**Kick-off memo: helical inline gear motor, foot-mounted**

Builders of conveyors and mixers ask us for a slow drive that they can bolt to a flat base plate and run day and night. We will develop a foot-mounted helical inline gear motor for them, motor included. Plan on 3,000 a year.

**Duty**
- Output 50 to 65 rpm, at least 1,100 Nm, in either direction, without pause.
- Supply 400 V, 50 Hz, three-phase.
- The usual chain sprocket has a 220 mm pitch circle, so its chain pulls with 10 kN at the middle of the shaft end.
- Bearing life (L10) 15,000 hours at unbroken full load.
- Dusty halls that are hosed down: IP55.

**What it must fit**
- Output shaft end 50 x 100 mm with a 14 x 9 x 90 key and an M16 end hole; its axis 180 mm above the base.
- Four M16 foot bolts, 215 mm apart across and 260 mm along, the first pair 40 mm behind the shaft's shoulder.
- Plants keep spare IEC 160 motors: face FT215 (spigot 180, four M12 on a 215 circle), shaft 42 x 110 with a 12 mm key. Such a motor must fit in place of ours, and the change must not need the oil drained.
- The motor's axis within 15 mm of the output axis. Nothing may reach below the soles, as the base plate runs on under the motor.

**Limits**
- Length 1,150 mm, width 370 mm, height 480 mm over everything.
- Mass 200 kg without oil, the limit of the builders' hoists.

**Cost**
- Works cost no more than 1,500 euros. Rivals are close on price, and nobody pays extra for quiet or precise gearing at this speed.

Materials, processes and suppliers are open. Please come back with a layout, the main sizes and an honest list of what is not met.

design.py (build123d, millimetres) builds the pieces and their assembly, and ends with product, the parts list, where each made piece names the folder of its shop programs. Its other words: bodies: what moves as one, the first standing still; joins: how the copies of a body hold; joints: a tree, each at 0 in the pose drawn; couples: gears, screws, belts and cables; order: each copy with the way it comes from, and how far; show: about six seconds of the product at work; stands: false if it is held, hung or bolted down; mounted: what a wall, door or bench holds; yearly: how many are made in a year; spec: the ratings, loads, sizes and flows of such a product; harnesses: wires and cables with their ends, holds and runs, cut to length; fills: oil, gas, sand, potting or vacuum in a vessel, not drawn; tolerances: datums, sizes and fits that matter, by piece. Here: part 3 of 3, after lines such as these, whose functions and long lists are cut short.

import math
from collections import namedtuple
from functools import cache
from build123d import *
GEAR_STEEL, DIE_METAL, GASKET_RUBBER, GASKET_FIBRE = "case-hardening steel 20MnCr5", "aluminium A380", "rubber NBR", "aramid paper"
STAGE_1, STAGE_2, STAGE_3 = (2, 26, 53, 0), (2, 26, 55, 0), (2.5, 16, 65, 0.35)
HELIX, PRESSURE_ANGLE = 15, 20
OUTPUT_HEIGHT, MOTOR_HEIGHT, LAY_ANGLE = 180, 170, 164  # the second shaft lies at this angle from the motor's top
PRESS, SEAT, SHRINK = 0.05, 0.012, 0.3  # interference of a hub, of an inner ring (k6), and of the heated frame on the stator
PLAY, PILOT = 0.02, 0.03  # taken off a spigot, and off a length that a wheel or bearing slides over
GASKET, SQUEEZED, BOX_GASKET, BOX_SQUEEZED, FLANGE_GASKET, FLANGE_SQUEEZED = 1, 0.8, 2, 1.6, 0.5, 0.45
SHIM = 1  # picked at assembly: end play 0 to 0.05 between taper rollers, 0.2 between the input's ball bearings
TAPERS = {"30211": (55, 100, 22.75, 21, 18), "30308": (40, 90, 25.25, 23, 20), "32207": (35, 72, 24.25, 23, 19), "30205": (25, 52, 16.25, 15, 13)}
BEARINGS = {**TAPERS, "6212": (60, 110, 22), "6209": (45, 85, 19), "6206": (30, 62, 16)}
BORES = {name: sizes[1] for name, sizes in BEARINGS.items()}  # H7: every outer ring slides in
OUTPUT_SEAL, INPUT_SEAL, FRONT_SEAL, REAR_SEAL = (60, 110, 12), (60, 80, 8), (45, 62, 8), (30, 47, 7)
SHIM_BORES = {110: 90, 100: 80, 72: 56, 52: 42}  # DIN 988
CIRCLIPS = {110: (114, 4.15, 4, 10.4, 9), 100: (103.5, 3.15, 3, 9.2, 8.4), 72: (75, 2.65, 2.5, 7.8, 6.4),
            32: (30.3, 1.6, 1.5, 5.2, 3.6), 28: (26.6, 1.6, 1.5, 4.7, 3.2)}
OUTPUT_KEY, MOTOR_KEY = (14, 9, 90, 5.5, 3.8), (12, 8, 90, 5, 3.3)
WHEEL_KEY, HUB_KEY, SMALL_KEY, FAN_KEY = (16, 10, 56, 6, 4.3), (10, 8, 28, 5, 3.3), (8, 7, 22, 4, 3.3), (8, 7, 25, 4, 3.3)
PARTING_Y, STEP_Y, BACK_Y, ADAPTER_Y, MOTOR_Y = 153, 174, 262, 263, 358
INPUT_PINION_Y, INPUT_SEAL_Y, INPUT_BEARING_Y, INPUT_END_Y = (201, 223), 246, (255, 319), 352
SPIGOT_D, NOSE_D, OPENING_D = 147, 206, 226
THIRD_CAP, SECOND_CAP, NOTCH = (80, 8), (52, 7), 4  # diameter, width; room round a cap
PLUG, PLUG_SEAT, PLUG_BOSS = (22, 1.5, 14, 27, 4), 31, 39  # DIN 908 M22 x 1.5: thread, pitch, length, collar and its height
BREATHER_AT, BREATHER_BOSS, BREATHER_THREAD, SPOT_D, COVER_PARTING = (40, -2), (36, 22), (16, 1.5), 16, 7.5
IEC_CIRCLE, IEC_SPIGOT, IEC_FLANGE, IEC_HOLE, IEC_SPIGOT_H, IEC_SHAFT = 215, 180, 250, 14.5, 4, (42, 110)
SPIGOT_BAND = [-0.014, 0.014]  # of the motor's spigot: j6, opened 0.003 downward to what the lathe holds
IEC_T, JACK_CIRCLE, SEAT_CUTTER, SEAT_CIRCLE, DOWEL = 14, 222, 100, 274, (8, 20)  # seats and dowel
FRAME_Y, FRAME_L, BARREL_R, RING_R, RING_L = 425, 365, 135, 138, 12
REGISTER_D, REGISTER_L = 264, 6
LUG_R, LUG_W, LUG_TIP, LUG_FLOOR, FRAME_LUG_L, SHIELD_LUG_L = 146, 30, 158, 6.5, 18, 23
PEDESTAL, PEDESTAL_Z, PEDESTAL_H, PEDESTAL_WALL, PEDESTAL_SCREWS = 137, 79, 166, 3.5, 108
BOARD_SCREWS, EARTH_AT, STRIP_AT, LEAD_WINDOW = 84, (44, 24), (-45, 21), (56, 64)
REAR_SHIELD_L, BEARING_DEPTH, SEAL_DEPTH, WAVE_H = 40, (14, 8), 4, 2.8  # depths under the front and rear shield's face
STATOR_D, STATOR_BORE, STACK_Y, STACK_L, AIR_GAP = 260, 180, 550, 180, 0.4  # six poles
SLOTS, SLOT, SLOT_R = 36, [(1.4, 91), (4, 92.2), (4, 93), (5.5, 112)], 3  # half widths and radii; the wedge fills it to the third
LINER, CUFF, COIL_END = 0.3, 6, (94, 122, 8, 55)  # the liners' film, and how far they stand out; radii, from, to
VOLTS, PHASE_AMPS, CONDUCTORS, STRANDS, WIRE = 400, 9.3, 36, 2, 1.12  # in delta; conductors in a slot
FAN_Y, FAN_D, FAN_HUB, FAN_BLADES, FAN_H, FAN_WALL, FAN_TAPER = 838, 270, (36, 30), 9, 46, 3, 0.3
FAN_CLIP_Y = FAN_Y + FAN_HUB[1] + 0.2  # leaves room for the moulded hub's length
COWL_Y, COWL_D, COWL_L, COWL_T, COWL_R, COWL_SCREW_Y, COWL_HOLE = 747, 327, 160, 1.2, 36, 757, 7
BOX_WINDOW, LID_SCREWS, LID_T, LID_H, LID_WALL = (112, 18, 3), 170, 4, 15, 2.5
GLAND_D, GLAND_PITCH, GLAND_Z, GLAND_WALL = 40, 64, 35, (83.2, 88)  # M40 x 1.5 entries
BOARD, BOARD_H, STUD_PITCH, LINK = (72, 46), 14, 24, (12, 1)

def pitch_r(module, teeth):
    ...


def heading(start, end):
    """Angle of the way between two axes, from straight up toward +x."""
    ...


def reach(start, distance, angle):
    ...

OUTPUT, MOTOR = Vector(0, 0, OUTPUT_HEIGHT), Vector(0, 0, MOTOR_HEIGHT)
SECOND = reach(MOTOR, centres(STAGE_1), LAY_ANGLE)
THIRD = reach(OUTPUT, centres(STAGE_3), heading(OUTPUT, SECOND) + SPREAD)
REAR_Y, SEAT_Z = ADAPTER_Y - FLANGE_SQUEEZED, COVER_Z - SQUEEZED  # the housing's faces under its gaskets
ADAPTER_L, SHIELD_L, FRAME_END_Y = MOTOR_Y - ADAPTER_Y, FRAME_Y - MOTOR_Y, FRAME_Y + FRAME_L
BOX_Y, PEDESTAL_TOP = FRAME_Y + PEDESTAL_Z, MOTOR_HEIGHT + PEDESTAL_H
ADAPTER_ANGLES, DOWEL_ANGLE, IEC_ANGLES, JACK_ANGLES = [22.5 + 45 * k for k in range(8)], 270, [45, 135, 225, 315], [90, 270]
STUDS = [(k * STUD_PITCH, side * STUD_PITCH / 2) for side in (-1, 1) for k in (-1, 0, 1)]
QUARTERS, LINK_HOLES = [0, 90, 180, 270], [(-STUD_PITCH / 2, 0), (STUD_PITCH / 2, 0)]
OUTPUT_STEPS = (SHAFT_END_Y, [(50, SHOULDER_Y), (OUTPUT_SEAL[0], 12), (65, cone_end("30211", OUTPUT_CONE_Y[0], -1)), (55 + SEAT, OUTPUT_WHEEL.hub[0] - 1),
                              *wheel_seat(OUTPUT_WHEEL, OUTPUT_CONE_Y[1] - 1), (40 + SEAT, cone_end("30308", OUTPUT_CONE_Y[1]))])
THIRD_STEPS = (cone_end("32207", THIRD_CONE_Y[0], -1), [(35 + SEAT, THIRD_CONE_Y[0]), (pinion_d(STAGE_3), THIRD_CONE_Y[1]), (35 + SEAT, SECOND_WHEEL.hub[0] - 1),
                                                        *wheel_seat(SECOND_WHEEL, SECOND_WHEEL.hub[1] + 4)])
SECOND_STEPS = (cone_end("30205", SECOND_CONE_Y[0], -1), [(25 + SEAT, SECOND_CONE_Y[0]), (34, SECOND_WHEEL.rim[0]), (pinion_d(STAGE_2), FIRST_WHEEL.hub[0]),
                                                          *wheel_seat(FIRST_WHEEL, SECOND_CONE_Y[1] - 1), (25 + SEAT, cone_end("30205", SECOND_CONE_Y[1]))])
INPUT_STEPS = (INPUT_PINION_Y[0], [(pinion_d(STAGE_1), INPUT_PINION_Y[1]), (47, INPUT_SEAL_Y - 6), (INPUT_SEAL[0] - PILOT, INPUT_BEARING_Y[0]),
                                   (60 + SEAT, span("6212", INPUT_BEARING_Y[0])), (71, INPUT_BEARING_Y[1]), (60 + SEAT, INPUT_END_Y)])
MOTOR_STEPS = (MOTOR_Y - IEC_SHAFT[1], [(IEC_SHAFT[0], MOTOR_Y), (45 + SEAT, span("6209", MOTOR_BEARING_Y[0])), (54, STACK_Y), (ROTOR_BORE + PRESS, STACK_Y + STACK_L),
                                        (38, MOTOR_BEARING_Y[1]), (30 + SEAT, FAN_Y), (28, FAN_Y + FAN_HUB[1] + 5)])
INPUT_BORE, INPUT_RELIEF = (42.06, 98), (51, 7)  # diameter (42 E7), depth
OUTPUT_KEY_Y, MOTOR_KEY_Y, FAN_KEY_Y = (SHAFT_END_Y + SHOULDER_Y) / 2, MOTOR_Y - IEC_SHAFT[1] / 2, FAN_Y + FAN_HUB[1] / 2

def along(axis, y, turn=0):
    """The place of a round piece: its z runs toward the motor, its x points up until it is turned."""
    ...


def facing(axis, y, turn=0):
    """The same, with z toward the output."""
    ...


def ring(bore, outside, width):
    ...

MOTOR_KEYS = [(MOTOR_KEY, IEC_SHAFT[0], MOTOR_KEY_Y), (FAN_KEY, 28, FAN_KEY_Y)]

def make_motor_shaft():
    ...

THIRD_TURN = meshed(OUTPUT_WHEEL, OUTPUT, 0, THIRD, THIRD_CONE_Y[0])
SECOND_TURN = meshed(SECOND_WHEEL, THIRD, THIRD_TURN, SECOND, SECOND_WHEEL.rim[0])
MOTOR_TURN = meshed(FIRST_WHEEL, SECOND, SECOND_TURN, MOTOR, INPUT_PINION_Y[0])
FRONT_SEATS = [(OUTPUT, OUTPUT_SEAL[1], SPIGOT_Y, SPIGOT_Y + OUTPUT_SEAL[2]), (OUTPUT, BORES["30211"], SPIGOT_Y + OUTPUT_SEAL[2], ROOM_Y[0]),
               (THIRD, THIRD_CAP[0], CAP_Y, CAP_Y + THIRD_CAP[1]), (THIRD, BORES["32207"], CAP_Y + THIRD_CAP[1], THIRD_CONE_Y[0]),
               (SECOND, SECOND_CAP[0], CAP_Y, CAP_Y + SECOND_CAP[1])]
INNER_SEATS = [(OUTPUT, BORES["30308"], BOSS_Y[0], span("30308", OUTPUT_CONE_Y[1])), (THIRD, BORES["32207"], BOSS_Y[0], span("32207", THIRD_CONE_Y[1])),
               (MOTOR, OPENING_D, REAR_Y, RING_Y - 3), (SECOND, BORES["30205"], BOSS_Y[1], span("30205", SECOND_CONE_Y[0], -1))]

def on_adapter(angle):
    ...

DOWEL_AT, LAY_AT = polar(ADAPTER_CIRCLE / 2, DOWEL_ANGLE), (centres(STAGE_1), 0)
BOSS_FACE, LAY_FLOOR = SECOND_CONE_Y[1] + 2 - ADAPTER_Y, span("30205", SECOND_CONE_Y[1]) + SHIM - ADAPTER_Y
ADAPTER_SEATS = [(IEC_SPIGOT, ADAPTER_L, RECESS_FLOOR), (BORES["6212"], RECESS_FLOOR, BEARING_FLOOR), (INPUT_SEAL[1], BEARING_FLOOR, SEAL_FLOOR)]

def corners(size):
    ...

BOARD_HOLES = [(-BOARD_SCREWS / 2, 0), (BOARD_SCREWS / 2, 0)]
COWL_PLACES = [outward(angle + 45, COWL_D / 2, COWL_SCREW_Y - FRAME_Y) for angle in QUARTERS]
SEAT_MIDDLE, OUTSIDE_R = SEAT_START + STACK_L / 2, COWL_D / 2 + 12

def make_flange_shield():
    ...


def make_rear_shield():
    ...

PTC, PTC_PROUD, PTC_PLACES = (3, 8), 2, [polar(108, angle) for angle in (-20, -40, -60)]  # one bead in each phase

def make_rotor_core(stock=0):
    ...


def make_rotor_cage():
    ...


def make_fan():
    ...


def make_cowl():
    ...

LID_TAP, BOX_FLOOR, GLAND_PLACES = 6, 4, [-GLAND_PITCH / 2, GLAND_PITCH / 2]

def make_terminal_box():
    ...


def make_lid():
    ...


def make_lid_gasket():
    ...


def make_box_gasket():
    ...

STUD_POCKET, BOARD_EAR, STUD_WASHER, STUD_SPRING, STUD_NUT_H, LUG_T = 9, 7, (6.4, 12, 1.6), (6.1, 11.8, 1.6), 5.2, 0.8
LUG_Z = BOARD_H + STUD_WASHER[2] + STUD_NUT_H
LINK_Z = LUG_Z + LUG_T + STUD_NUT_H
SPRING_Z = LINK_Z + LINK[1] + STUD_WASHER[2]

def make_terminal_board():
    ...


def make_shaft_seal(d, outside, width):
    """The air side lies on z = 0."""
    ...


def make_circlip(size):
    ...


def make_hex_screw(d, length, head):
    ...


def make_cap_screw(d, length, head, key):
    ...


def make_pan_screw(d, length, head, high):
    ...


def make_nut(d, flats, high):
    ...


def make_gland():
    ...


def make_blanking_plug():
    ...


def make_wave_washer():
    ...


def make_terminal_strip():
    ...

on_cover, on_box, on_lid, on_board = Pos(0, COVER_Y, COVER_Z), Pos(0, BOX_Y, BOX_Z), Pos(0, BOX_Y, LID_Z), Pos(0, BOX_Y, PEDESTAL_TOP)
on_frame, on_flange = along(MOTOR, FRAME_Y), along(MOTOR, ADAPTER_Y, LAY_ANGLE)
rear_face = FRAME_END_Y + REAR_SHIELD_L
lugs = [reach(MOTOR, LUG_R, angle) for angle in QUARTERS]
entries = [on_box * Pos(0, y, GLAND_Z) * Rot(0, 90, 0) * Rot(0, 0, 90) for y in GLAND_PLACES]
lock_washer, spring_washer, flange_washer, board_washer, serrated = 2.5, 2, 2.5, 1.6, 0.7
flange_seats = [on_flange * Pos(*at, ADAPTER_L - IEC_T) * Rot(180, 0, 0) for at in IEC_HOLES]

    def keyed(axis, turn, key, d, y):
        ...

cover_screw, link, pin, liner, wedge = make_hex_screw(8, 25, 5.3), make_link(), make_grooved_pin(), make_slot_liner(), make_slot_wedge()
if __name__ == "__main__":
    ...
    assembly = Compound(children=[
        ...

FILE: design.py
        along(MOTOR, MOTOR_STEPS[0], MOTOR_TURN) * make_motor_shaft(),  # Motor shaft-1
        along(MOTOR, STACK_Y) * make_rotor_core(),  # Rotor core-1
        along(MOTOR, STACK_Y) * make_rotor_cage(),  # Rotor cage-1
        keyed(MOTOR, MOTOR_TURN, *MOTOR_KEYS[0]),  # Motor key-1
        along(MOTOR, MOTOR_Y) * make_flange_shield(),  # Flange shield-1
        along(MOTOR, MOTOR_Y + SEAL_DEPTH) * make_shaft_seal(*FRONT_SEAL),  # Front motor seal-1
        facing(MOTOR, rear_face) * make_rear_shield(),  # Rear shield-1
        facing(MOTOR, rear_face) * make_shaft_seal(*REAR_SEAL),  # Rear motor seal-1
        facing(MOTOR, rear_face - BEARING_DEPTH[1]) * make_wave_washer(),  # Wave washer-1
        *[facing(lug, FRAME_Y - SHIELD_LUG_L) * ring(12.2, 18, lock_washer) for lug in lugs],  # Lock washer
        *[along(lug, FRAME_END_Y + SHIELD_LUG_L) * ring(12.2, 18, lock_washer) for lug in lugs],  # Lock washer
        *[seat * Pos(0, 0, flange_washer) * ring(12.2, 18, lock_washer) for seat in flange_seats],  # Lock washer
        *[facing(lug, FRAME_Y - SHIELD_LUG_L - lock_washer) * make_cap_screw(12, 60, 18, 10) for lug in lugs],  # Front shield screw
        *[along(lug, FRAME_END_Y + SHIELD_LUG_L + lock_washer) * make_cap_screw(12, 65, 18, 10) for lug in lugs],  # Rear shield screw
        *[along(lug, FRAME_Y + FRAME_LUG_L + 1, angle + 90) * make_nut(12, 18, 10.8) for lug, angle in zip(lugs[1:], QUARTERS[1:])],  # Shield nut
        *[facing(lug, FRAME_END_Y - FRAME_LUG_L - 1, angle + 90) * make_nut(12, 18, 10.8) for lug, angle in zip(lugs, QUARTERS)],  # Shield nut
        keyed(MOTOR, MOTOR_TURN, *MOTOR_KEYS[1]),  # Fan key-1
        along(MOTOR, FAN_Y, MOTOR_TURN) * make_fan(),  # Fan-1
        along(MOTOR, FAN_CLIP_Y) * make_circlip(28),  # Fan circlip-1
        along(MOTOR, COWL_Y) * make_cowl(),  # Cowl-1
        *[on_frame * place * Pos(0, 0, COWL_T) * make_pan_screw(5, 12, 11.5, 4.3) for place in COWL_PLACES],  # Cowl screw
        on_board * make_terminal_board(),  # Terminal board-1
        *[on_board * Pos(*at, BOARD_EAR) * ring(5.1, 8.8, board_washer) for at in BOARD_HOLES],  # Board washer
        *[on_board * Pos(*at, BOARD_EAR + board_washer) * make_pan_screw(5, 20, 9.5, 3.7) for at in BOARD_HOLES],  # Board screw
        *[on_board * Pos(*at, STUD_POCKET) * Rot(180, 0, 0) * make_hex_screw(6, 30, 4) for at in STUDS],  # Terminal stud
        *[on_board * Pos(*at, z) * ring(*STUD_WASHER) for z in (BOARD_H, LINK_Z + LINK[1]) for at in STUDS],  # Terminal washer
        *[on_board * Pos(*at, SPRING_Z) * ring(*STUD_SPRING) for at in STUDS],  # Small spring washer
        *[on_board * Pos(*at, z) * make_nut(6, 10, STUD_NUT_H) for z in (LUG_Z - STUD_NUT_H, LUG_Z + LUG_T, SPRING_Z + STUD_SPRING[2]) for at in STUDS],  # Terminal nut
        *[on_board * Pos(x, 0, LINK_Z) * Rot(0, 0, 90) * link for x, _ in STUDS[:3]],  # Link
        on_board * Pos(*EARTH_AT) * ring(5.3, 10, 1),  # Earth washer-1
        on_board * Pos(*EARTH_AT, 1) * ring(5.3, 10, serrated),  # Serrated washer-1
        on_board * Pos(*EARTH_AT, 1 + serrated) * make_pan_screw(5, 12, 9.5, 3.7),  # Earth screw-1
        on_board * Pos(*STRIP_AT) * make_terminal_strip(),  # Thermistor terminal-1
        on_board * Pos(*STRIP_AT, 2.5) * make_pan_screw(2.9, 9.5, 5.6, 2.2),  # Strip screw-1
        on_box * Pos(0, 0, -BOX_GASKET) * make_box_gasket(),  # Box gasket-1
        on_box * make_terminal_box(),  # Terminal box-1
        *[on_box * Pos(*at, BOX_FLOOR) * ring(5.3, 10, serrated) for at in corners(PEDESTAL_SCREWS)],  # Serrated washer
        *[on_box * Pos(*at, BOX_FLOOR + serrated) * make_pan_screw(5, 20, 9.5, 3.7) for at in corners(PEDESTAL_SCREWS)],  # Box screw
        entries[0] * Pos(0, 0, GLAND_WALL[1]) * make_gland(),  # Cable gland-1
        entries[1] * Pos(0, 0, GLAND_WALL[1]) * make_blanking_plug(),  # Blanking plug-1
        *[entry * Pos(0, 0, GLAND_WALL[0] - 8) * make_nut(GLAND_D, 50, 8) for entry in entries],  # Gland nut
        on_lid * Pos(0, 0, -BOX_GASKET) * make_lid_gasket(),  # Lid gasket-1
        on_lid * make_lid(),  # Lid-1
        *[on_lid * Pos(*at, LID_T) * ring(6.4, 11, serrated) for at in corners(LID_SCREWS)],  # Lid washer
        *[on_lid * Pos(*at, LID_T + serrated) * ring(*STUD_SPRING) for at in corners(LID_SCREWS)],  # Small spring washer
        *[on_lid * Pos(*at, LID_T + serrated + STUD_SPRING[2]) * make_pan_screw(6, 20, 12, 4.6) for at in corners(LID_SCREWS)],  # Lid screw
    ])


# ---------------------------------------------------------------- The product

BLUE, STEEL, ZINC = "#1769bd paint", "steel", "zinc steel"  # gear unit and motor are each painted whole, not piece by piece
RATED_NM, OVERHUNG_N, MOTOR_RPM, WATTS = 1200, 10000, 965, 7500
RATIO = math.prod(wheel / pinion for _, pinion, wheel, _ in (STAGE_1, STAGE_2, STAGE_3))


def made(name, material, finish):
    return {name: {"folder": name.lower().replace(" ", "_"), "material": material, "finish": finish}}


def bought(name, what, finish=None, material=None, grams=None, thread=None):
    entry = {"bought": what, "finish": finish, "material": material, "grams": grams}
    if thread:
        d, pitch, start, end = thread
        entry["threads"] = [{"male": end < start, "d": d, "pitch": pitch, "from": [0, 0, start], "to": [0, 0, end]}]
    return {name: {word: value for word, value in entry.items() if value}}


def copies(name, count, first=1):
    return [f"{name}-{k}" for k in range(first, first + count)]


def bearing(name, copy=1):
    return [f"Bearing {name} inner-{copy}", f"Bearing {name} outer-{copy}"]


def bought_bearing(name, grams, rating):
    kind = f"taper roller bearing ISO 355 {name}" if name in TAPERS else f"deep groove ball bearing {name} sealed"
    what = "{}, {} x {} x {}, {} kN".format(kind, *BEARINGS[name][:3], rating)
    return {f"Bearing {name} {part}": {"bought": what, "finish": "ground steel", "material": "bearing steel 100Cr6", "grams": mass}
            for part, mass in zip(("inner", "outer"), grams)}


def put(names, way, travel):
    return {"put": [names] if isinstance(names, str) else names, "from": list(way), "travel": travel}


def led(names, *moves):
    return {"put": [names] if isinstance(names, str) else names, "path": [list(move) for move in moves]}


def lead(stage, hand, axis):
    """A helical pinion screws into its wheel."""
    return {"lead": hand * 2 * math.pi * pitch_r(*stage[:2]) / math.tan(math.radians(HELIX)), "at": list(axis)}


def radial(angle, distance=1):
    return reach(Vector(), distance, angle)


def joined(how, one, *others):
    return [[other, one, how] for other in others]


def held_to(*seats, dowels=()):
    """Registers: a point of the axis, the diameter, and its ISO band; a dowel's hole is also held in place."""
    return {"features": [*[{"at": list(at), "d": d, "size": band} for at, d, band in seats],
                         *[{"at": list(at), "d": DOWEL[0], "size": "H7", "position": 0.04} for at in dowels]]}


def ground_to(shaft):
    """The seats of a shaft's bearings and hubs."""
    start, steps = shaft
    return held_to(*[((0, 0, y - start - 5), d, "js5") for d, y in steps if d in (round(d) + SEAT, round(d) + PRESS)])


# The input shaft is measured from the rear bearing's shoulder and from its bore; a keyed plug gauge tries its keyway
INPUT_DATUMS = [[0, d / 2, INPUT_BEARING_Y[1] - INPUT_STEPS[0]] for d in (BEARINGS["6212"][0] + 6, INPUT_BORE[0])]
FRONT, REAR, UP, DOWN, SIDE = (0, -1, 0), (0, 1, 0), (0, 0, 1), (0, 0, -1), (1, 0, 0)
OUT_AT_REAR = [MOTOR - THIRD, (0, 160, 0)]  # to the middle of the rear opening, and through it
PIECES = [
    made("Housing", "cast iron", BLUE), made("Cover", "cast iron", BLUE), made("Adapter", "cast iron", BLUE),
    *[made(name, GASKET_RUBBER, "black rubber") for name in ("Cover gasket", "Box gasket", "Lid gasket")],
    made("Adapter gasket", GASKET_FIBRE, "green"),  # oil-proof jointing of aramid fibre bound with NBR
    *[made(name, "aluminium 5052-H32", "aluminium") for name in ("Gear plate", "Motor plate")],
    *[made(name, GEAR_STEEL, STEEL) for name in ("Input shaft", "Second pinion shaft", "Third pinion shaft", "First wheel", "Second wheel", "Output wheel")],
    made("Output shaft", "alloy steel 42CrMo4", "bright steel"), made("Motor shaft", "steel C45", STEEL),
    *[made(name, "mild steel S235", STEEL) for name in ("Output spacer", "Pinion spacer")],
    *[made(name, DIE_METAL, BLUE) for name in ("Frame", "Flange shield", "Rear shield", "Terminal box", "Lid")],
    *[made(name, "electrical steel M400-50A", STEEL) for name in ("Stator core", "Rotor core")],
    made("Rotor cage", DIE_METAL, "aluminium"),
    made("Slot liner", "polyester film", "white plastic"), made("Slot wedge", "pultruded GRP", "ivory plastic"),
    made("Winding", "copper winding", "copper"), made("Fan", "PP", "black plastic"),
    made("Cowl", "steel DC01", BLUE), made("Terminal board", "BMC", "ivory plastic"), made("Link", "brass C260", "brass"),
    bought_bearing("30211", (469, 231), "high-capacity series, at least 104"), bought_bearing("30308", (482, 238), "high-capacity series, at least 99"),
    bought_bearing("32207", (288, 142), "high-capacity series, at least 76"), bought_bearing("30205", (100, 50), 30.8),
    bought_bearing("6212", (374, 406), 55.3), bought_bearing("6209", (197, 213), 35.1), bought_bearing("6206", (96, 104), 20.3),  # greased for life
    bought("Grease ring", "Nilos ring 30211 AV, steel", ZINC, "steel", 15),
    *[bought(name, "rotary shaft seal {} x {} x {}, type AS, nbr".format(*size), "dark grey rubber", "rubber", grams) for name, size, grams in (
        ("Output seal", OUTPUT_SEAL, 130), ("Input seal", INPUT_SEAL, 50), ("Front motor seal", FRONT_SEAL, 17), ("Rear motor seal", REAR_SEAL, 15))],
    *[bought(name, "bore end cap {} x {}, nbr on steel".format(*size), BLUE, "rubber", grams)
      for name, size, grams in (("Large bore cap", THIRD_CAP, 55), ("Small bore cap", SECOND_CAP, 22))],
    *[bought(name, "parallel key DIN6885 A {} x {} x {}, steel C45".format(*key), "bright steel", "steel", round(0.0074 * math.prod(key[:3]))) for name, key in (
        ("Output key", OUTPUT_KEY), ("Wheel key", WHEEL_KEY), ("Motor key", MOTOR_KEY), ("Hub key", HUB_KEY), ("Small key", SMALL_KEY), ("Fan key", FAN_KEY))],
    *[bought(name, f"bore circlip DIN 472 {size} x {CIRCLIPS[size][2]}, groove {CIRCLIPS[size][0]} x {CIRCLIPS[size][1]}", "blackened steel", "spring steel", grams)
      for name, size, grams in (("Output circlip", 100, 42), ("Input circlip", 110, 65), ("Third circlip", 72, 18))],
    *[bought(name, f"shaft circlip DIN 471 {size} x {CIRCLIPS[size][2]}, groove {CIRCLIPS[size][0]} x {CIRCLIPS[size][1]}", "blackened steel", "spring steel", grams)
      for name, size, grams in (("Wheel circlip", 32, 3.5), ("Fan circlip", 28, 3))],
    *[bought(name, f"shim ring {SHIM_BORES[size]} x {size} x {SHIM}, steel, DIN 988", STEEL, "steel", grams)
      for name, size, grams in (("Output shim", 100, 22), ("Input shim", 110, 25), ("Third shim", 72, 13), ("Second shim", 52, 6))],
    bought("Oil plug", "screw plug DIN908 M22x1.5, steel, hexagon socket 10", BLUE, "steel", 54, (*PLUG[:2], -2.25, -PLUG[2])),
    bought("Sealing ring", "flat sealing ring DIN 7603 22 x 27 x 1.5, copper, for M22", BLUE, "copper", 2.5),
    bought("Breather", "breather valve M16x1.5, brass, opens at 0.2 bar", "brass", "brass", 60, (*BREATHER_THREAD, 0, -11)),
    # Each eye comes with thin shims for its collar, which set the ring lengthwise, as the slings pull
    bought("Lifting eye", "eye bolt DIN580 M12, 340 kg, steel C15E", BLUE, "steel", 180, (12, 1.75, 0, -20.5)),
    bought("Plate pin", "grooved pin 3 x 6, round head, steel, ISO 8746", ZINC, "steel", 0.6),
    bought("Wave washer", "wave spring washer for bearing 6206, 61.6 x 52.3 x 0.7, free height 4.5, 120 N as fitted", "blackened steel", "spring steel", 4.6),
    bought("Lock washer", "spring lock washer M12, DIN 7980, square section, 12.2 x 18 x 2.5", ZINC, "spring steel", 2.7),
    bought("Spring washer", "spring lock washer M8, DIN 127 B, 8.1 x 14.8 x 2", BLUE, "spring steel", 1.6),
    bought("Small spring washer", "spring lock washer M6, DIN 127 B, 6.1 x 11.8 x 1.6", ZINC, "spring steel", 0.8),
    bought("Board washer", "spring lock washer M5, DIN 7980, square section, 5.1 x 8.8 x 1.6", ZINC, "spring steel", 0.5),
    # These lock the screws and bite through the paint, so that box and lid are earthed to the frame
    bought("Serrated washer", "serrated lock washer M5, DIN 6798 A, 5.3 x 10", ZINC, "spring steel", 0.3),
    bought("Lid washer", "serrated lock washer M6, DIN 6798 A, 6.4 x 11", ZINC, "spring steel", 0.4),
    bought("Thermistor", "PTC thermistor bead, 150 C, DIN 44082, with leads", "black plastic", "ceramic", 0.2),
    bought("Thermistor terminal", "terminal strip, 2 poles, 2.5 mm2, 450 V, 24 A", "white plastic", "pa6", 3),
    # Both come with a sealing washer; the gland grips 19 to 28, as a rubber cable of 4 x 6 or 7 x 4 mm2 needs
    bought("Cable gland", "dome-nut gland M40x1.5, polyamide, with knock-out disc, IP68", "black plastic", "pa6", 75, (GLAND_D, 1.5, 0, -15)),
    bought("Blanking plug", "blanking plug M40 x 1.5, nylon, IP68", "black plastic", "pa6", 26, (GLAND_D, 1.5, 0, -15)),
    bought("Gland nut", "lock nut M40 x 1.5, nylon", "black plastic", "pa6", 8, (GLAND_D, 1.5, 0, 8)),
    bought("Cover screw", "ISO4017 M8x25", BLUE), bought("Adapter screw", "ISO4017 M8x25", BLUE),
    bought("Flange screw", "ISO4017 M12x45", ZINC), bought("Flange washer", "ISO7089 M12", ZINC),
    bought("Jack screw", "ISO4026 M6x30", ZINC), bought("Dowel", "ISO2338 8x20", "stainless steel"),
    # The shields' screws are tightened to 25 Nm, which the cored aluminium lugs bear, and the terminal nuts to 3 Nm
    bought("Front shield screw", "ISO4762 M12x60", ZINC), bought("Rear shield screw", "ISO4762 M12x65", ZINC), bought("Shield nut", "ISO4032 M12", ZINC),
    bought("Cowl screw", "pan head screw with collar DIN967 M5x12, steel, with thread lock", ZINC, "steel", 3.5, (5, 0.8, 0, -12)),
    bought("Box screw", "ISO7045 M5x20"), bought("Lid screw", "ISO7045 M6x20", ZINC),
    bought("Board screw", "ISO7045 M5x20"), bought("Earth screw", "ISO7045 M5x12"), bought("Earth washer", "ISO7089 M5"),
    bought("Strip screw", "TAPPING 2.9x9.5"), bought("Terminal stud", "ISO4017 M6x30", "brass"), bought("Terminal nut", "ISO4032 M6", "brass"),
    bought("Terminal washer", "ISO7089 M6", "brass"),
]

GEAR_UNIT_ORDER = [
    {"put": ["Housing-1"]},
    put(["Bearing 30308 outer-1", "Bearing 32207 outer-2"], FRONT, 180), put("Bearing 30205 outer-1", REAR, 130),
    {"group": "third shaft", "steps": [{"put": ["Third pinion shaft-1"]}, put("Bearing 32207 inner-1", FRONT, 40), put("Bearing 32207 inner-2", REAR, 80)]},
    put("@third shaft", FRONT, 220), *[put(name, FRONT, 100) for name in ("Bearing 32207 outer-1", "Third shim-1", "Third circlip-1")],
    put("Bearing 30308 inner-1", FRONT, 180), led("Output wheel-1", radial(heading(THIRD, OUTPUT), 7), (0, 0, 230)),
    {"group": "output shaft", "steps": [{"put": ["Output shaft-1"]}, *[put(name, REAR, 150) for name in ("Bearing 30211 inner-1", "Grease ring-1", "Output spacer-1")],
                                        put("Wheel key-1", UP, 20)]},
    put("@output shaft", FRONT, 180), *[put(name, FRONT, 170) for name in ("Bearing 30211 outer-1", "Output shim-1", "Output circlip-1", "Output seal-1")],
    put("Output key-1", UP, 20), led("Pinion spacer-1", (0, 50, 0), *OUT_AT_REAR), led("Hub key-1", radial(THIRD_TURN, 8), (0, 140, 0)),
    led("Second wheel-1", (0, 38.5, 0), *OUT_AT_REAR), led("Wheel circlip-1", (0, 20, 0), *OUT_AT_REAR),
    {"group": "second shaft", "steps": [{"put": ["Second pinion shaft-1"]}, put("Small key-1", radial(SECOND_TURN), 20), put("First wheel-1", REAR, 50),
                                        put("Bearing 30205 inner-1", FRONT, 30), put("Bearing 30205 inner-2", REAR, 30)]},
    {**led("@second shaft", (0, 15, 0), (10, 0, 0), (0, 0, 60), MOTOR - SECOND - Vector(10, 0, 60), (0, 160, 0)), **lead(STAGE_2, -1, SECOND)},
    put("Adapter gasket-1", REAR, 60),
    {"group": "adapter", "steps": [{"put": ["Adapter-1"]}, put("Input seal-1", REAR, 120), put("Second shim-1", FRONT, 30), put("Bearing 30205 outer-2", FRONT, 30),
                                   put("Dowel-1", FRONT, 30), put(copies("Jack screw", 2), REAR, 40)]},
    put("@adapter", REAR, 90), put(["Large bore cap-1", "Small bore cap-1"], FRONT, 100),  # late, as the shafts' end play is gauged through their bores
    *[led(name, (0, lift, 0), radial(LAY_ANGLE + angle, 16), (0, 100, 0)) for k, angle in enumerate(ADAPTER_ANGLES, 1)
      for name, lift in ((f"Spring washer-{k + 8}", 10), (f"Adapter screw-{k}", 28))],
    {"group": "input shaft", "steps": [{"put": ["Input shaft-1"]}, put(bearing("6212"), FRONT, 90), put(bearing("6212", 2), REAR, 50)]},
    {**put("@input shaft", REAR, 170), **lead(STAGE_1, 1, MOTOR)}, put("Input shim-1", REAR, 40), put("Input circlip-1", REAR, 40),
]
MOTOR_ORDER = [
    {"put": ["Frame-1"]},
    {"group": "stator", "steps": [{"put": ["Stator core-1"]}, put(copies("Slot liner", SLOTS), FRONT, 200), {"put": ["Winding-1"], "in_place": "wound"},
                                  put(copies("Slot wedge", SLOTS), FRONT, 260), put(copies("Thermistor", 3), FRONT, 20)]},
    put("@stator", REAR, 320),  # into the frame at 150 C
    {"group": "flange shield", "steps": [{"put": ["Flange shield-1"]}, put("Front motor seal-1", FRONT, 20)]},
    put("@flange shield", FRONT, 30),
    *[put(f"Shield nut-{k}", radial(angle), 40) for k, angle in enumerate(QUARTERS[1:] + QUARTERS, 1)],
    put(copies("Lock washer", 4), FRONT, 60), put(copies("Front shield screw", 4), FRONT, 70),
    {"group": "rotor", "steps": [{"put": ["Rotor core-1"]}, put("Rotor cage-1", REAR, 210), put("Motor shaft-1", FRONT, 350),
                                 put(bearing("6209"), FRONT, 160), put(bearing("6206"), REAR, 90)]},
    put("@rotor", REAR, 560),
    {"group": "rear shield", "steps": [{"put": ["Rear shield-1"]}, put("Rear motor seal-1", REAR, 20), put("Wave washer-1", FRONT, 50)]},
    put("@rear shield", REAR, 110), put(copies("Lock washer", 4, 5), REAR, 40), put(copies("Rear shield screw", 4), REAR, 80),
    put(["Motor key-1", "Fan key-1"], radial(MOTOR_TURN), 20), put("Fan-1", REAR, 60), put("Fan circlip-1", REAR, 30), put("Cowl-1", REAR, 170),
    *[put(f"Cowl screw-{k}", radial(angle + 45), 20) for k, angle in enumerate(QUARTERS, 1)],
    {"group": "board", "steps": [{"put": ["Terminal board-1"]}, put(copies("Terminal stud", 6), DOWN, 40)]},
    *[put(names, UP, 40) for names in ("@board", copies("Board washer", 2), copies("Board screw", 2), "Earth washer-1", "Serrated washer-1", "Earth screw-1",
                                       "Thermistor terminal-1", "Strip screw-1", copies("Terminal washer", 6), copies("Terminal nut", 6), copies("Terminal nut", 6, 7),
                                       copies("Link", 3), copies("Terminal washer", 6, 7), copies("Small spring washer", 6), copies("Terminal nut", 6, 13),
                                       "Box gasket-1", "Terminal box-1")],
    put(copies("Serrated washer", 4, 2), UP, 100), put(copies("Box screw", 4), UP, 100),
    put(["Cable gland-1", "Blanking plug-1"], SIDE, 30), led(copies("Gland nut", 2), (-14, 0, 0), (0, 0, 80)),
    *[put(names, UP, 30) for names in ("Lid gasket-1", "Lid-1", copies("Lid washer", 4), copies("Small spring washer", 4, 7), copies("Lid screw", 4))],
    put("Motor plate-1", SIDE, 30), put(copies("Plate pin", 2, 3), SIDE, 30), put("Lifting eye-2", UP, 40),
]
CLOSING_ORDER = [
    put("@motor", REAR, 130),
    *[led(name, (0, -lift, 0), radial(angle, 50)) for k, angle in enumerate(IEC_ANGLES, 1)
      for name, lift in ((f"Flange washer-{k}", 10), (f"Lock washer-{k + 8}", 10), (f"Flange screw-{k}", 46))],
    put("Sealing ring-1", FRONT, 70), put("Oil plug-1", FRONT, 80), put("Sealing ring-2", SIDE, 30), put("Oil plug-2", SIDE, 40),
    *[put(names, UP, 40) for names in ("Cover gasket-1", "Cover-1", copies("Spring washer", 8), copies("Cover screw", 8),
                                       "Breather-1", "Gear plate-1", copies("Plate pin", 2), "Lifting eye-1")],
]


def lead_in(net, stud, colour):
    """A winding's end: from the front coil end, through the window and round the board's edge to its stud."""
    x, side = stud[0], math.copysign(1, stud[1])
    root = [0.6 * x, BOX_Y + 10 + 12 * side, MOTOR_HEIGHT + math.sqrt(COIL_END[1] ** 2 - (0.6 * x) ** 2)]
    return {"name": f"Lead {net}", "after": "Terminal nut-6",
            "ends": {"coil": {"on": "Winding-1", "by": "lead", "at": root, "out": list(UP)},
                     "stud": {"on": f"Terminal stud-{STUDS.index(stud) + 1}", "by": "ring M6",
                              "at": [x, BOX_Y + stud[1], PEDESTAL_TOP + LUG_Z], "out": [0, side, 0], "row": list(UP)}},
            "runs": [["coil", 115 if side < 0 else 100, [x, BOX_Y + 40 * side, PEDESTAL_TOP + 3], "stud"]],
            "wires": [[net, "coil.1", "stud.1", f"1.5 mm2 silicone {colour}", PHASE_AMPS]]}


def thermistor_chain():
    """The three beads in series, brought out to the two-pole terminal."""
    face = STACK_Y - COIL_END[3] - PTC_PROUD
    beads = {f"bead{k}": {"on": f"Thermistor-{k}", "by": "lead", "at": [across, face, MOTOR_HEIGHT + up], "out": list(FRONT), "row": list(SIDE), "pitch": 1.4}
             for k, (up, across) in enumerate(PTC_PLACES, 1)}
    terminal = {"on": "Thermistor terminal-1", "by": "ferrule", "at": [STRIP_AT[0], BOX_Y + STRIP_AT[1] + 8.25, PEDESTAL_TOP + 3.5], "out": list(REAR), "row": list(SIDE), "pitch": 11}
    up, across = PTC_PLACES[0]
    chain = ["terminal.1", "bead1.1", "bead1.2", "bead2.1", "bead2.2", "bead3.1", "bead3.2", "terminal.2"]
    return {"name": "Thermistor chain", "after": "Strip screw-1", "ends": {"terminal": terminal, **beads},
            "holds": {"fork": {"at": [across + 6, face - 36, MOTOR_HEIGHT + up + 8], "along": [0.6, 0, 0.8]}},
            "runs": [["terminal", 135, [-38, BOX_Y + 38, PEDESTAL_TOP - 12], [-23, BOX_Y - 20, MOTOR_HEIGHT + BARREL_R], "fork"],
                     *[["fork", length, bead] for length, bead in zip((40, 65, 105), beads)]],
            "wires": [[f"PTC{k}", *chain[2 * k:2 * k + 2], "AWG26 PTFE blue", 0.01] for k in range(4)]}


LEADS = zip(("U1", "W2", "V1", "U2", "W1", "V2"), sorted(STUDS), ("brown", "white", "black", "red", "grey", "orange"))  # the links close the delta
product = {
    "name": "Helical inline gear motor",
    "yearly": 3000,
    "pieces": {name: entry for piece in PIECES for name, entry in piece.items()},
    "bodies": {
        "frame": ["Housing-1"],
        "rotor": ["Input shaft-1", "Motor shaft-1", "Rotor core-1", "Rotor cage-1", "Motor key-1", "Fan key-1", "Fan-1", "Fan circlip-1",
                  *copies("Bearing 6212 inner", 2), "Bearing 6209 inner-1", "Bearing 6206 inner-1"],
        "second": ["Second pinion shaft-1", "Small key-1", "First wheel-1", *copies("Bearing 30205 inner", 2)],
        "third": ["Third pinion shaft-1", "Pinion spacer-1", "Hub key-1", "Second wheel-1", "Wheel circlip-1", *copies("Bearing 32207 inner", 2)],
        "output": ["Output shaft-1", "Output key-1", "Wheel key-1", "Grease ring-1", "Output spacer-1", "Output wheel-1", "Bearing 30211 inner-1", "Bearing 30308 inner-1"]},

    "joins": [
        *joined("press", "Housing-1", "Output seal-1", "Large bore cap-1", "Small bore cap-1", *copies("Plate pin", 2)),
        *joined("press", "Adapter-1", "Input seal-1", "Dowel-1"),
        *joined("press", "Output shaft-1", "Bearing 30211 inner-1", "Bearing 30308 inner-1", "Output wheel-1", "Output key-1"),
        *joined("press", "Third pinion shaft-1", *copies("Bearing 32207 inner", 2), "Second wheel-1"),
        *joined("press", "Second pinion shaft-1", *copies("Bearing 30205 inner", 2), "First wheel-1"),
        *joined("press", "Input shaft-1", *copies("Bearing 6212 inner", 2)),
        *joined("press", "Motor shaft-1", "Bearing 6209 inner-1", "Bearing 6206 inner-1", "Rotor core-1"),
        *joined("press", "Frame-1", "Stator core-1", *copies("Plate pin", 2, 3)),
        *joined("press", "Flange shield-1", "Front motor seal-1"), *joined("press", "Rear shield-1", "Rear motor seal-1"),
        # The circlips are sprung into their grooves with pliers
        *joined("snap", "Housing-1", "Output circlip-1", "Third circlip-1"), *joined("snap", "Adapter-1", "Input circlip-1"),
        *joined("snap", "Third pinion shaft-1", "Wheel circlip-1"), *joined("snap", "Motor shaft-1", "Fan circlip-1"),
        ["Rotor cage-1", "Rotor core-1", "overmould"],
        # The varnish bonds the winding, its insulation and the core
        *joined("glue", "Stator core-1", *copies("Slot liner", SLOTS)),
        *joined("glue", "Winding-1", *copies("Slot liner", SLOTS), *copies("Slot wedge", SLOTS), *copies("Thermistor", 3))],
    "joints": [{"name": name, "type": "hinge", "on": "frame", "moves": body, "at": list(axis), "axis": list(REAR)}
               for name, body, axis in (("motor", "rotor", MOTOR), ("second", "second", SECOND), ("third", "third", THIRD), ("output", "output", OUTPUT))],
    "couples": [{"follows": follows, "drive": drive, "ratio": -stage[1] / stage[2], "between": between} for follows, drive, stage, between in (
        ("second", "motor", STAGE_1, ["First wheel-1", "Input shaft-1"]), ("third", "second", STAGE_2, ["Second wheel-1", "Second pinion shaft-1"]),
        ("output", "third", STAGE_3, ["Output wheel-1", "Third pinion shaft-1"]))],
    "order": [*GEAR_UNIT_ORDER, {"group": "motor", "steps": MOTOR_ORDER}, *CLOSING_ORDER],
    "harnesses": [*[lead_in(*end) for end in LEADS], thermistor_chain()],
    # The supply cable, its fuses or motor switch, and the thermistors' relay are the user's
    "spec": {"volts": VOLTS, "watts": WATTS, "ip": 55, "rpm": MOTOR_RPM, "size": [1025, 330, 430], "grams": 180000,
             "mates": [["Output shaft-1", "keyed shaft 50"], ["Adapter-1", "IEC 100 B5 bell"], ["Input shaft-1", "keyed hub 42"]],
             "work": [{"drive": "motor", "by": "motor", "out": "output", "travel": 360 / RATIO, "newtons": 1000 * RATED_NM, "rated": round(30000 * WATTS / math.pi / MOTOR_RPM)}],
             "loads": [{"joint": "output", "newton_metres": RATED_NM}, {"on": "Output shaft-1", "newtons": OVERHUNG_N, "way": list(DOWN), "at": [0, OUTPUT_KEY_Y, OUTPUT_HEIGHT]}]},
    "tolerances": {"Housing": held_to(*[((axis.X, mouth + math.copysign(4, end - mouth), axis.Z), d, "H7") for axis, d, mouth, end in FRONT_SEATS + INNER_SEATS],
                                      dowels=[on_adapter(DOWEL_ANGLE) + Vector(0, REAR_Y - 4)]),
                   "Output shaft": ground_to(OUTPUT_STEPS), "Third pinion shaft": ground_to(THIRD_STEPS), "Second pinion shaft": ground_to(SECOND_STEPS),
                   "Input shaft": {**ground_to(INPUT_STEPS), "datums": INPUT_DATUMS}, "Motor shaft": ground_to(MOTOR_STEPS),
                   "Adapter": held_to(((0, 0, -3), OPENING_D - PLAY, "js6"), ((*LAY_AT, LAY_FLOOR - 4), BORES["30205"], "H7"),
                                      *[((0, 0, end + 2), d, "H7") for d, _, end in ADAPTER_SEATS], dowels=[(*DOWEL_AT, 4)]),
                   "Flange shield": held_to(((0, 0, -2), IEC_SPIGOT, SPIGOT_BAND), ((0, 0, SHIELD_L + 3), REGISTER_D - PLAY, "js6"),
                                            ((0, 0, BEARING_DEPTH[0] + 8), BORES["6209"], "H6")),
                   "Frame": held_to(*[((0, 0, z), REGISTER_D, "H7") for z in (3, FRAME_L - 3)], ((0, 0, SEAT_MIDDLE), STATOR_D, "H7")),
                   "Rear shield": held_to(((0, 0, REAR_SHIELD_L + 3), REGISTER_D - PLAY, "js6"), ((0, 0, BEARING_DEPTH[1] + 8), BORES["6206"], "H6"))},
    "fills": [{"in": "Housing-1", "of": "mineral gear oil ISO VG 220", "litres": 3.2},  # to the level plug
              {"in": "Housing-1", "of": "lithium grease NLGI 2", "litres": 0.05}],  # in the nose, between the output seal and the grease ring
    "stands": False, "mounted": ["Housing-1"],
    "show": [{"move": {"motor": round(360 * RATIO)}, "seconds": 6.5, "steady": True}],
}
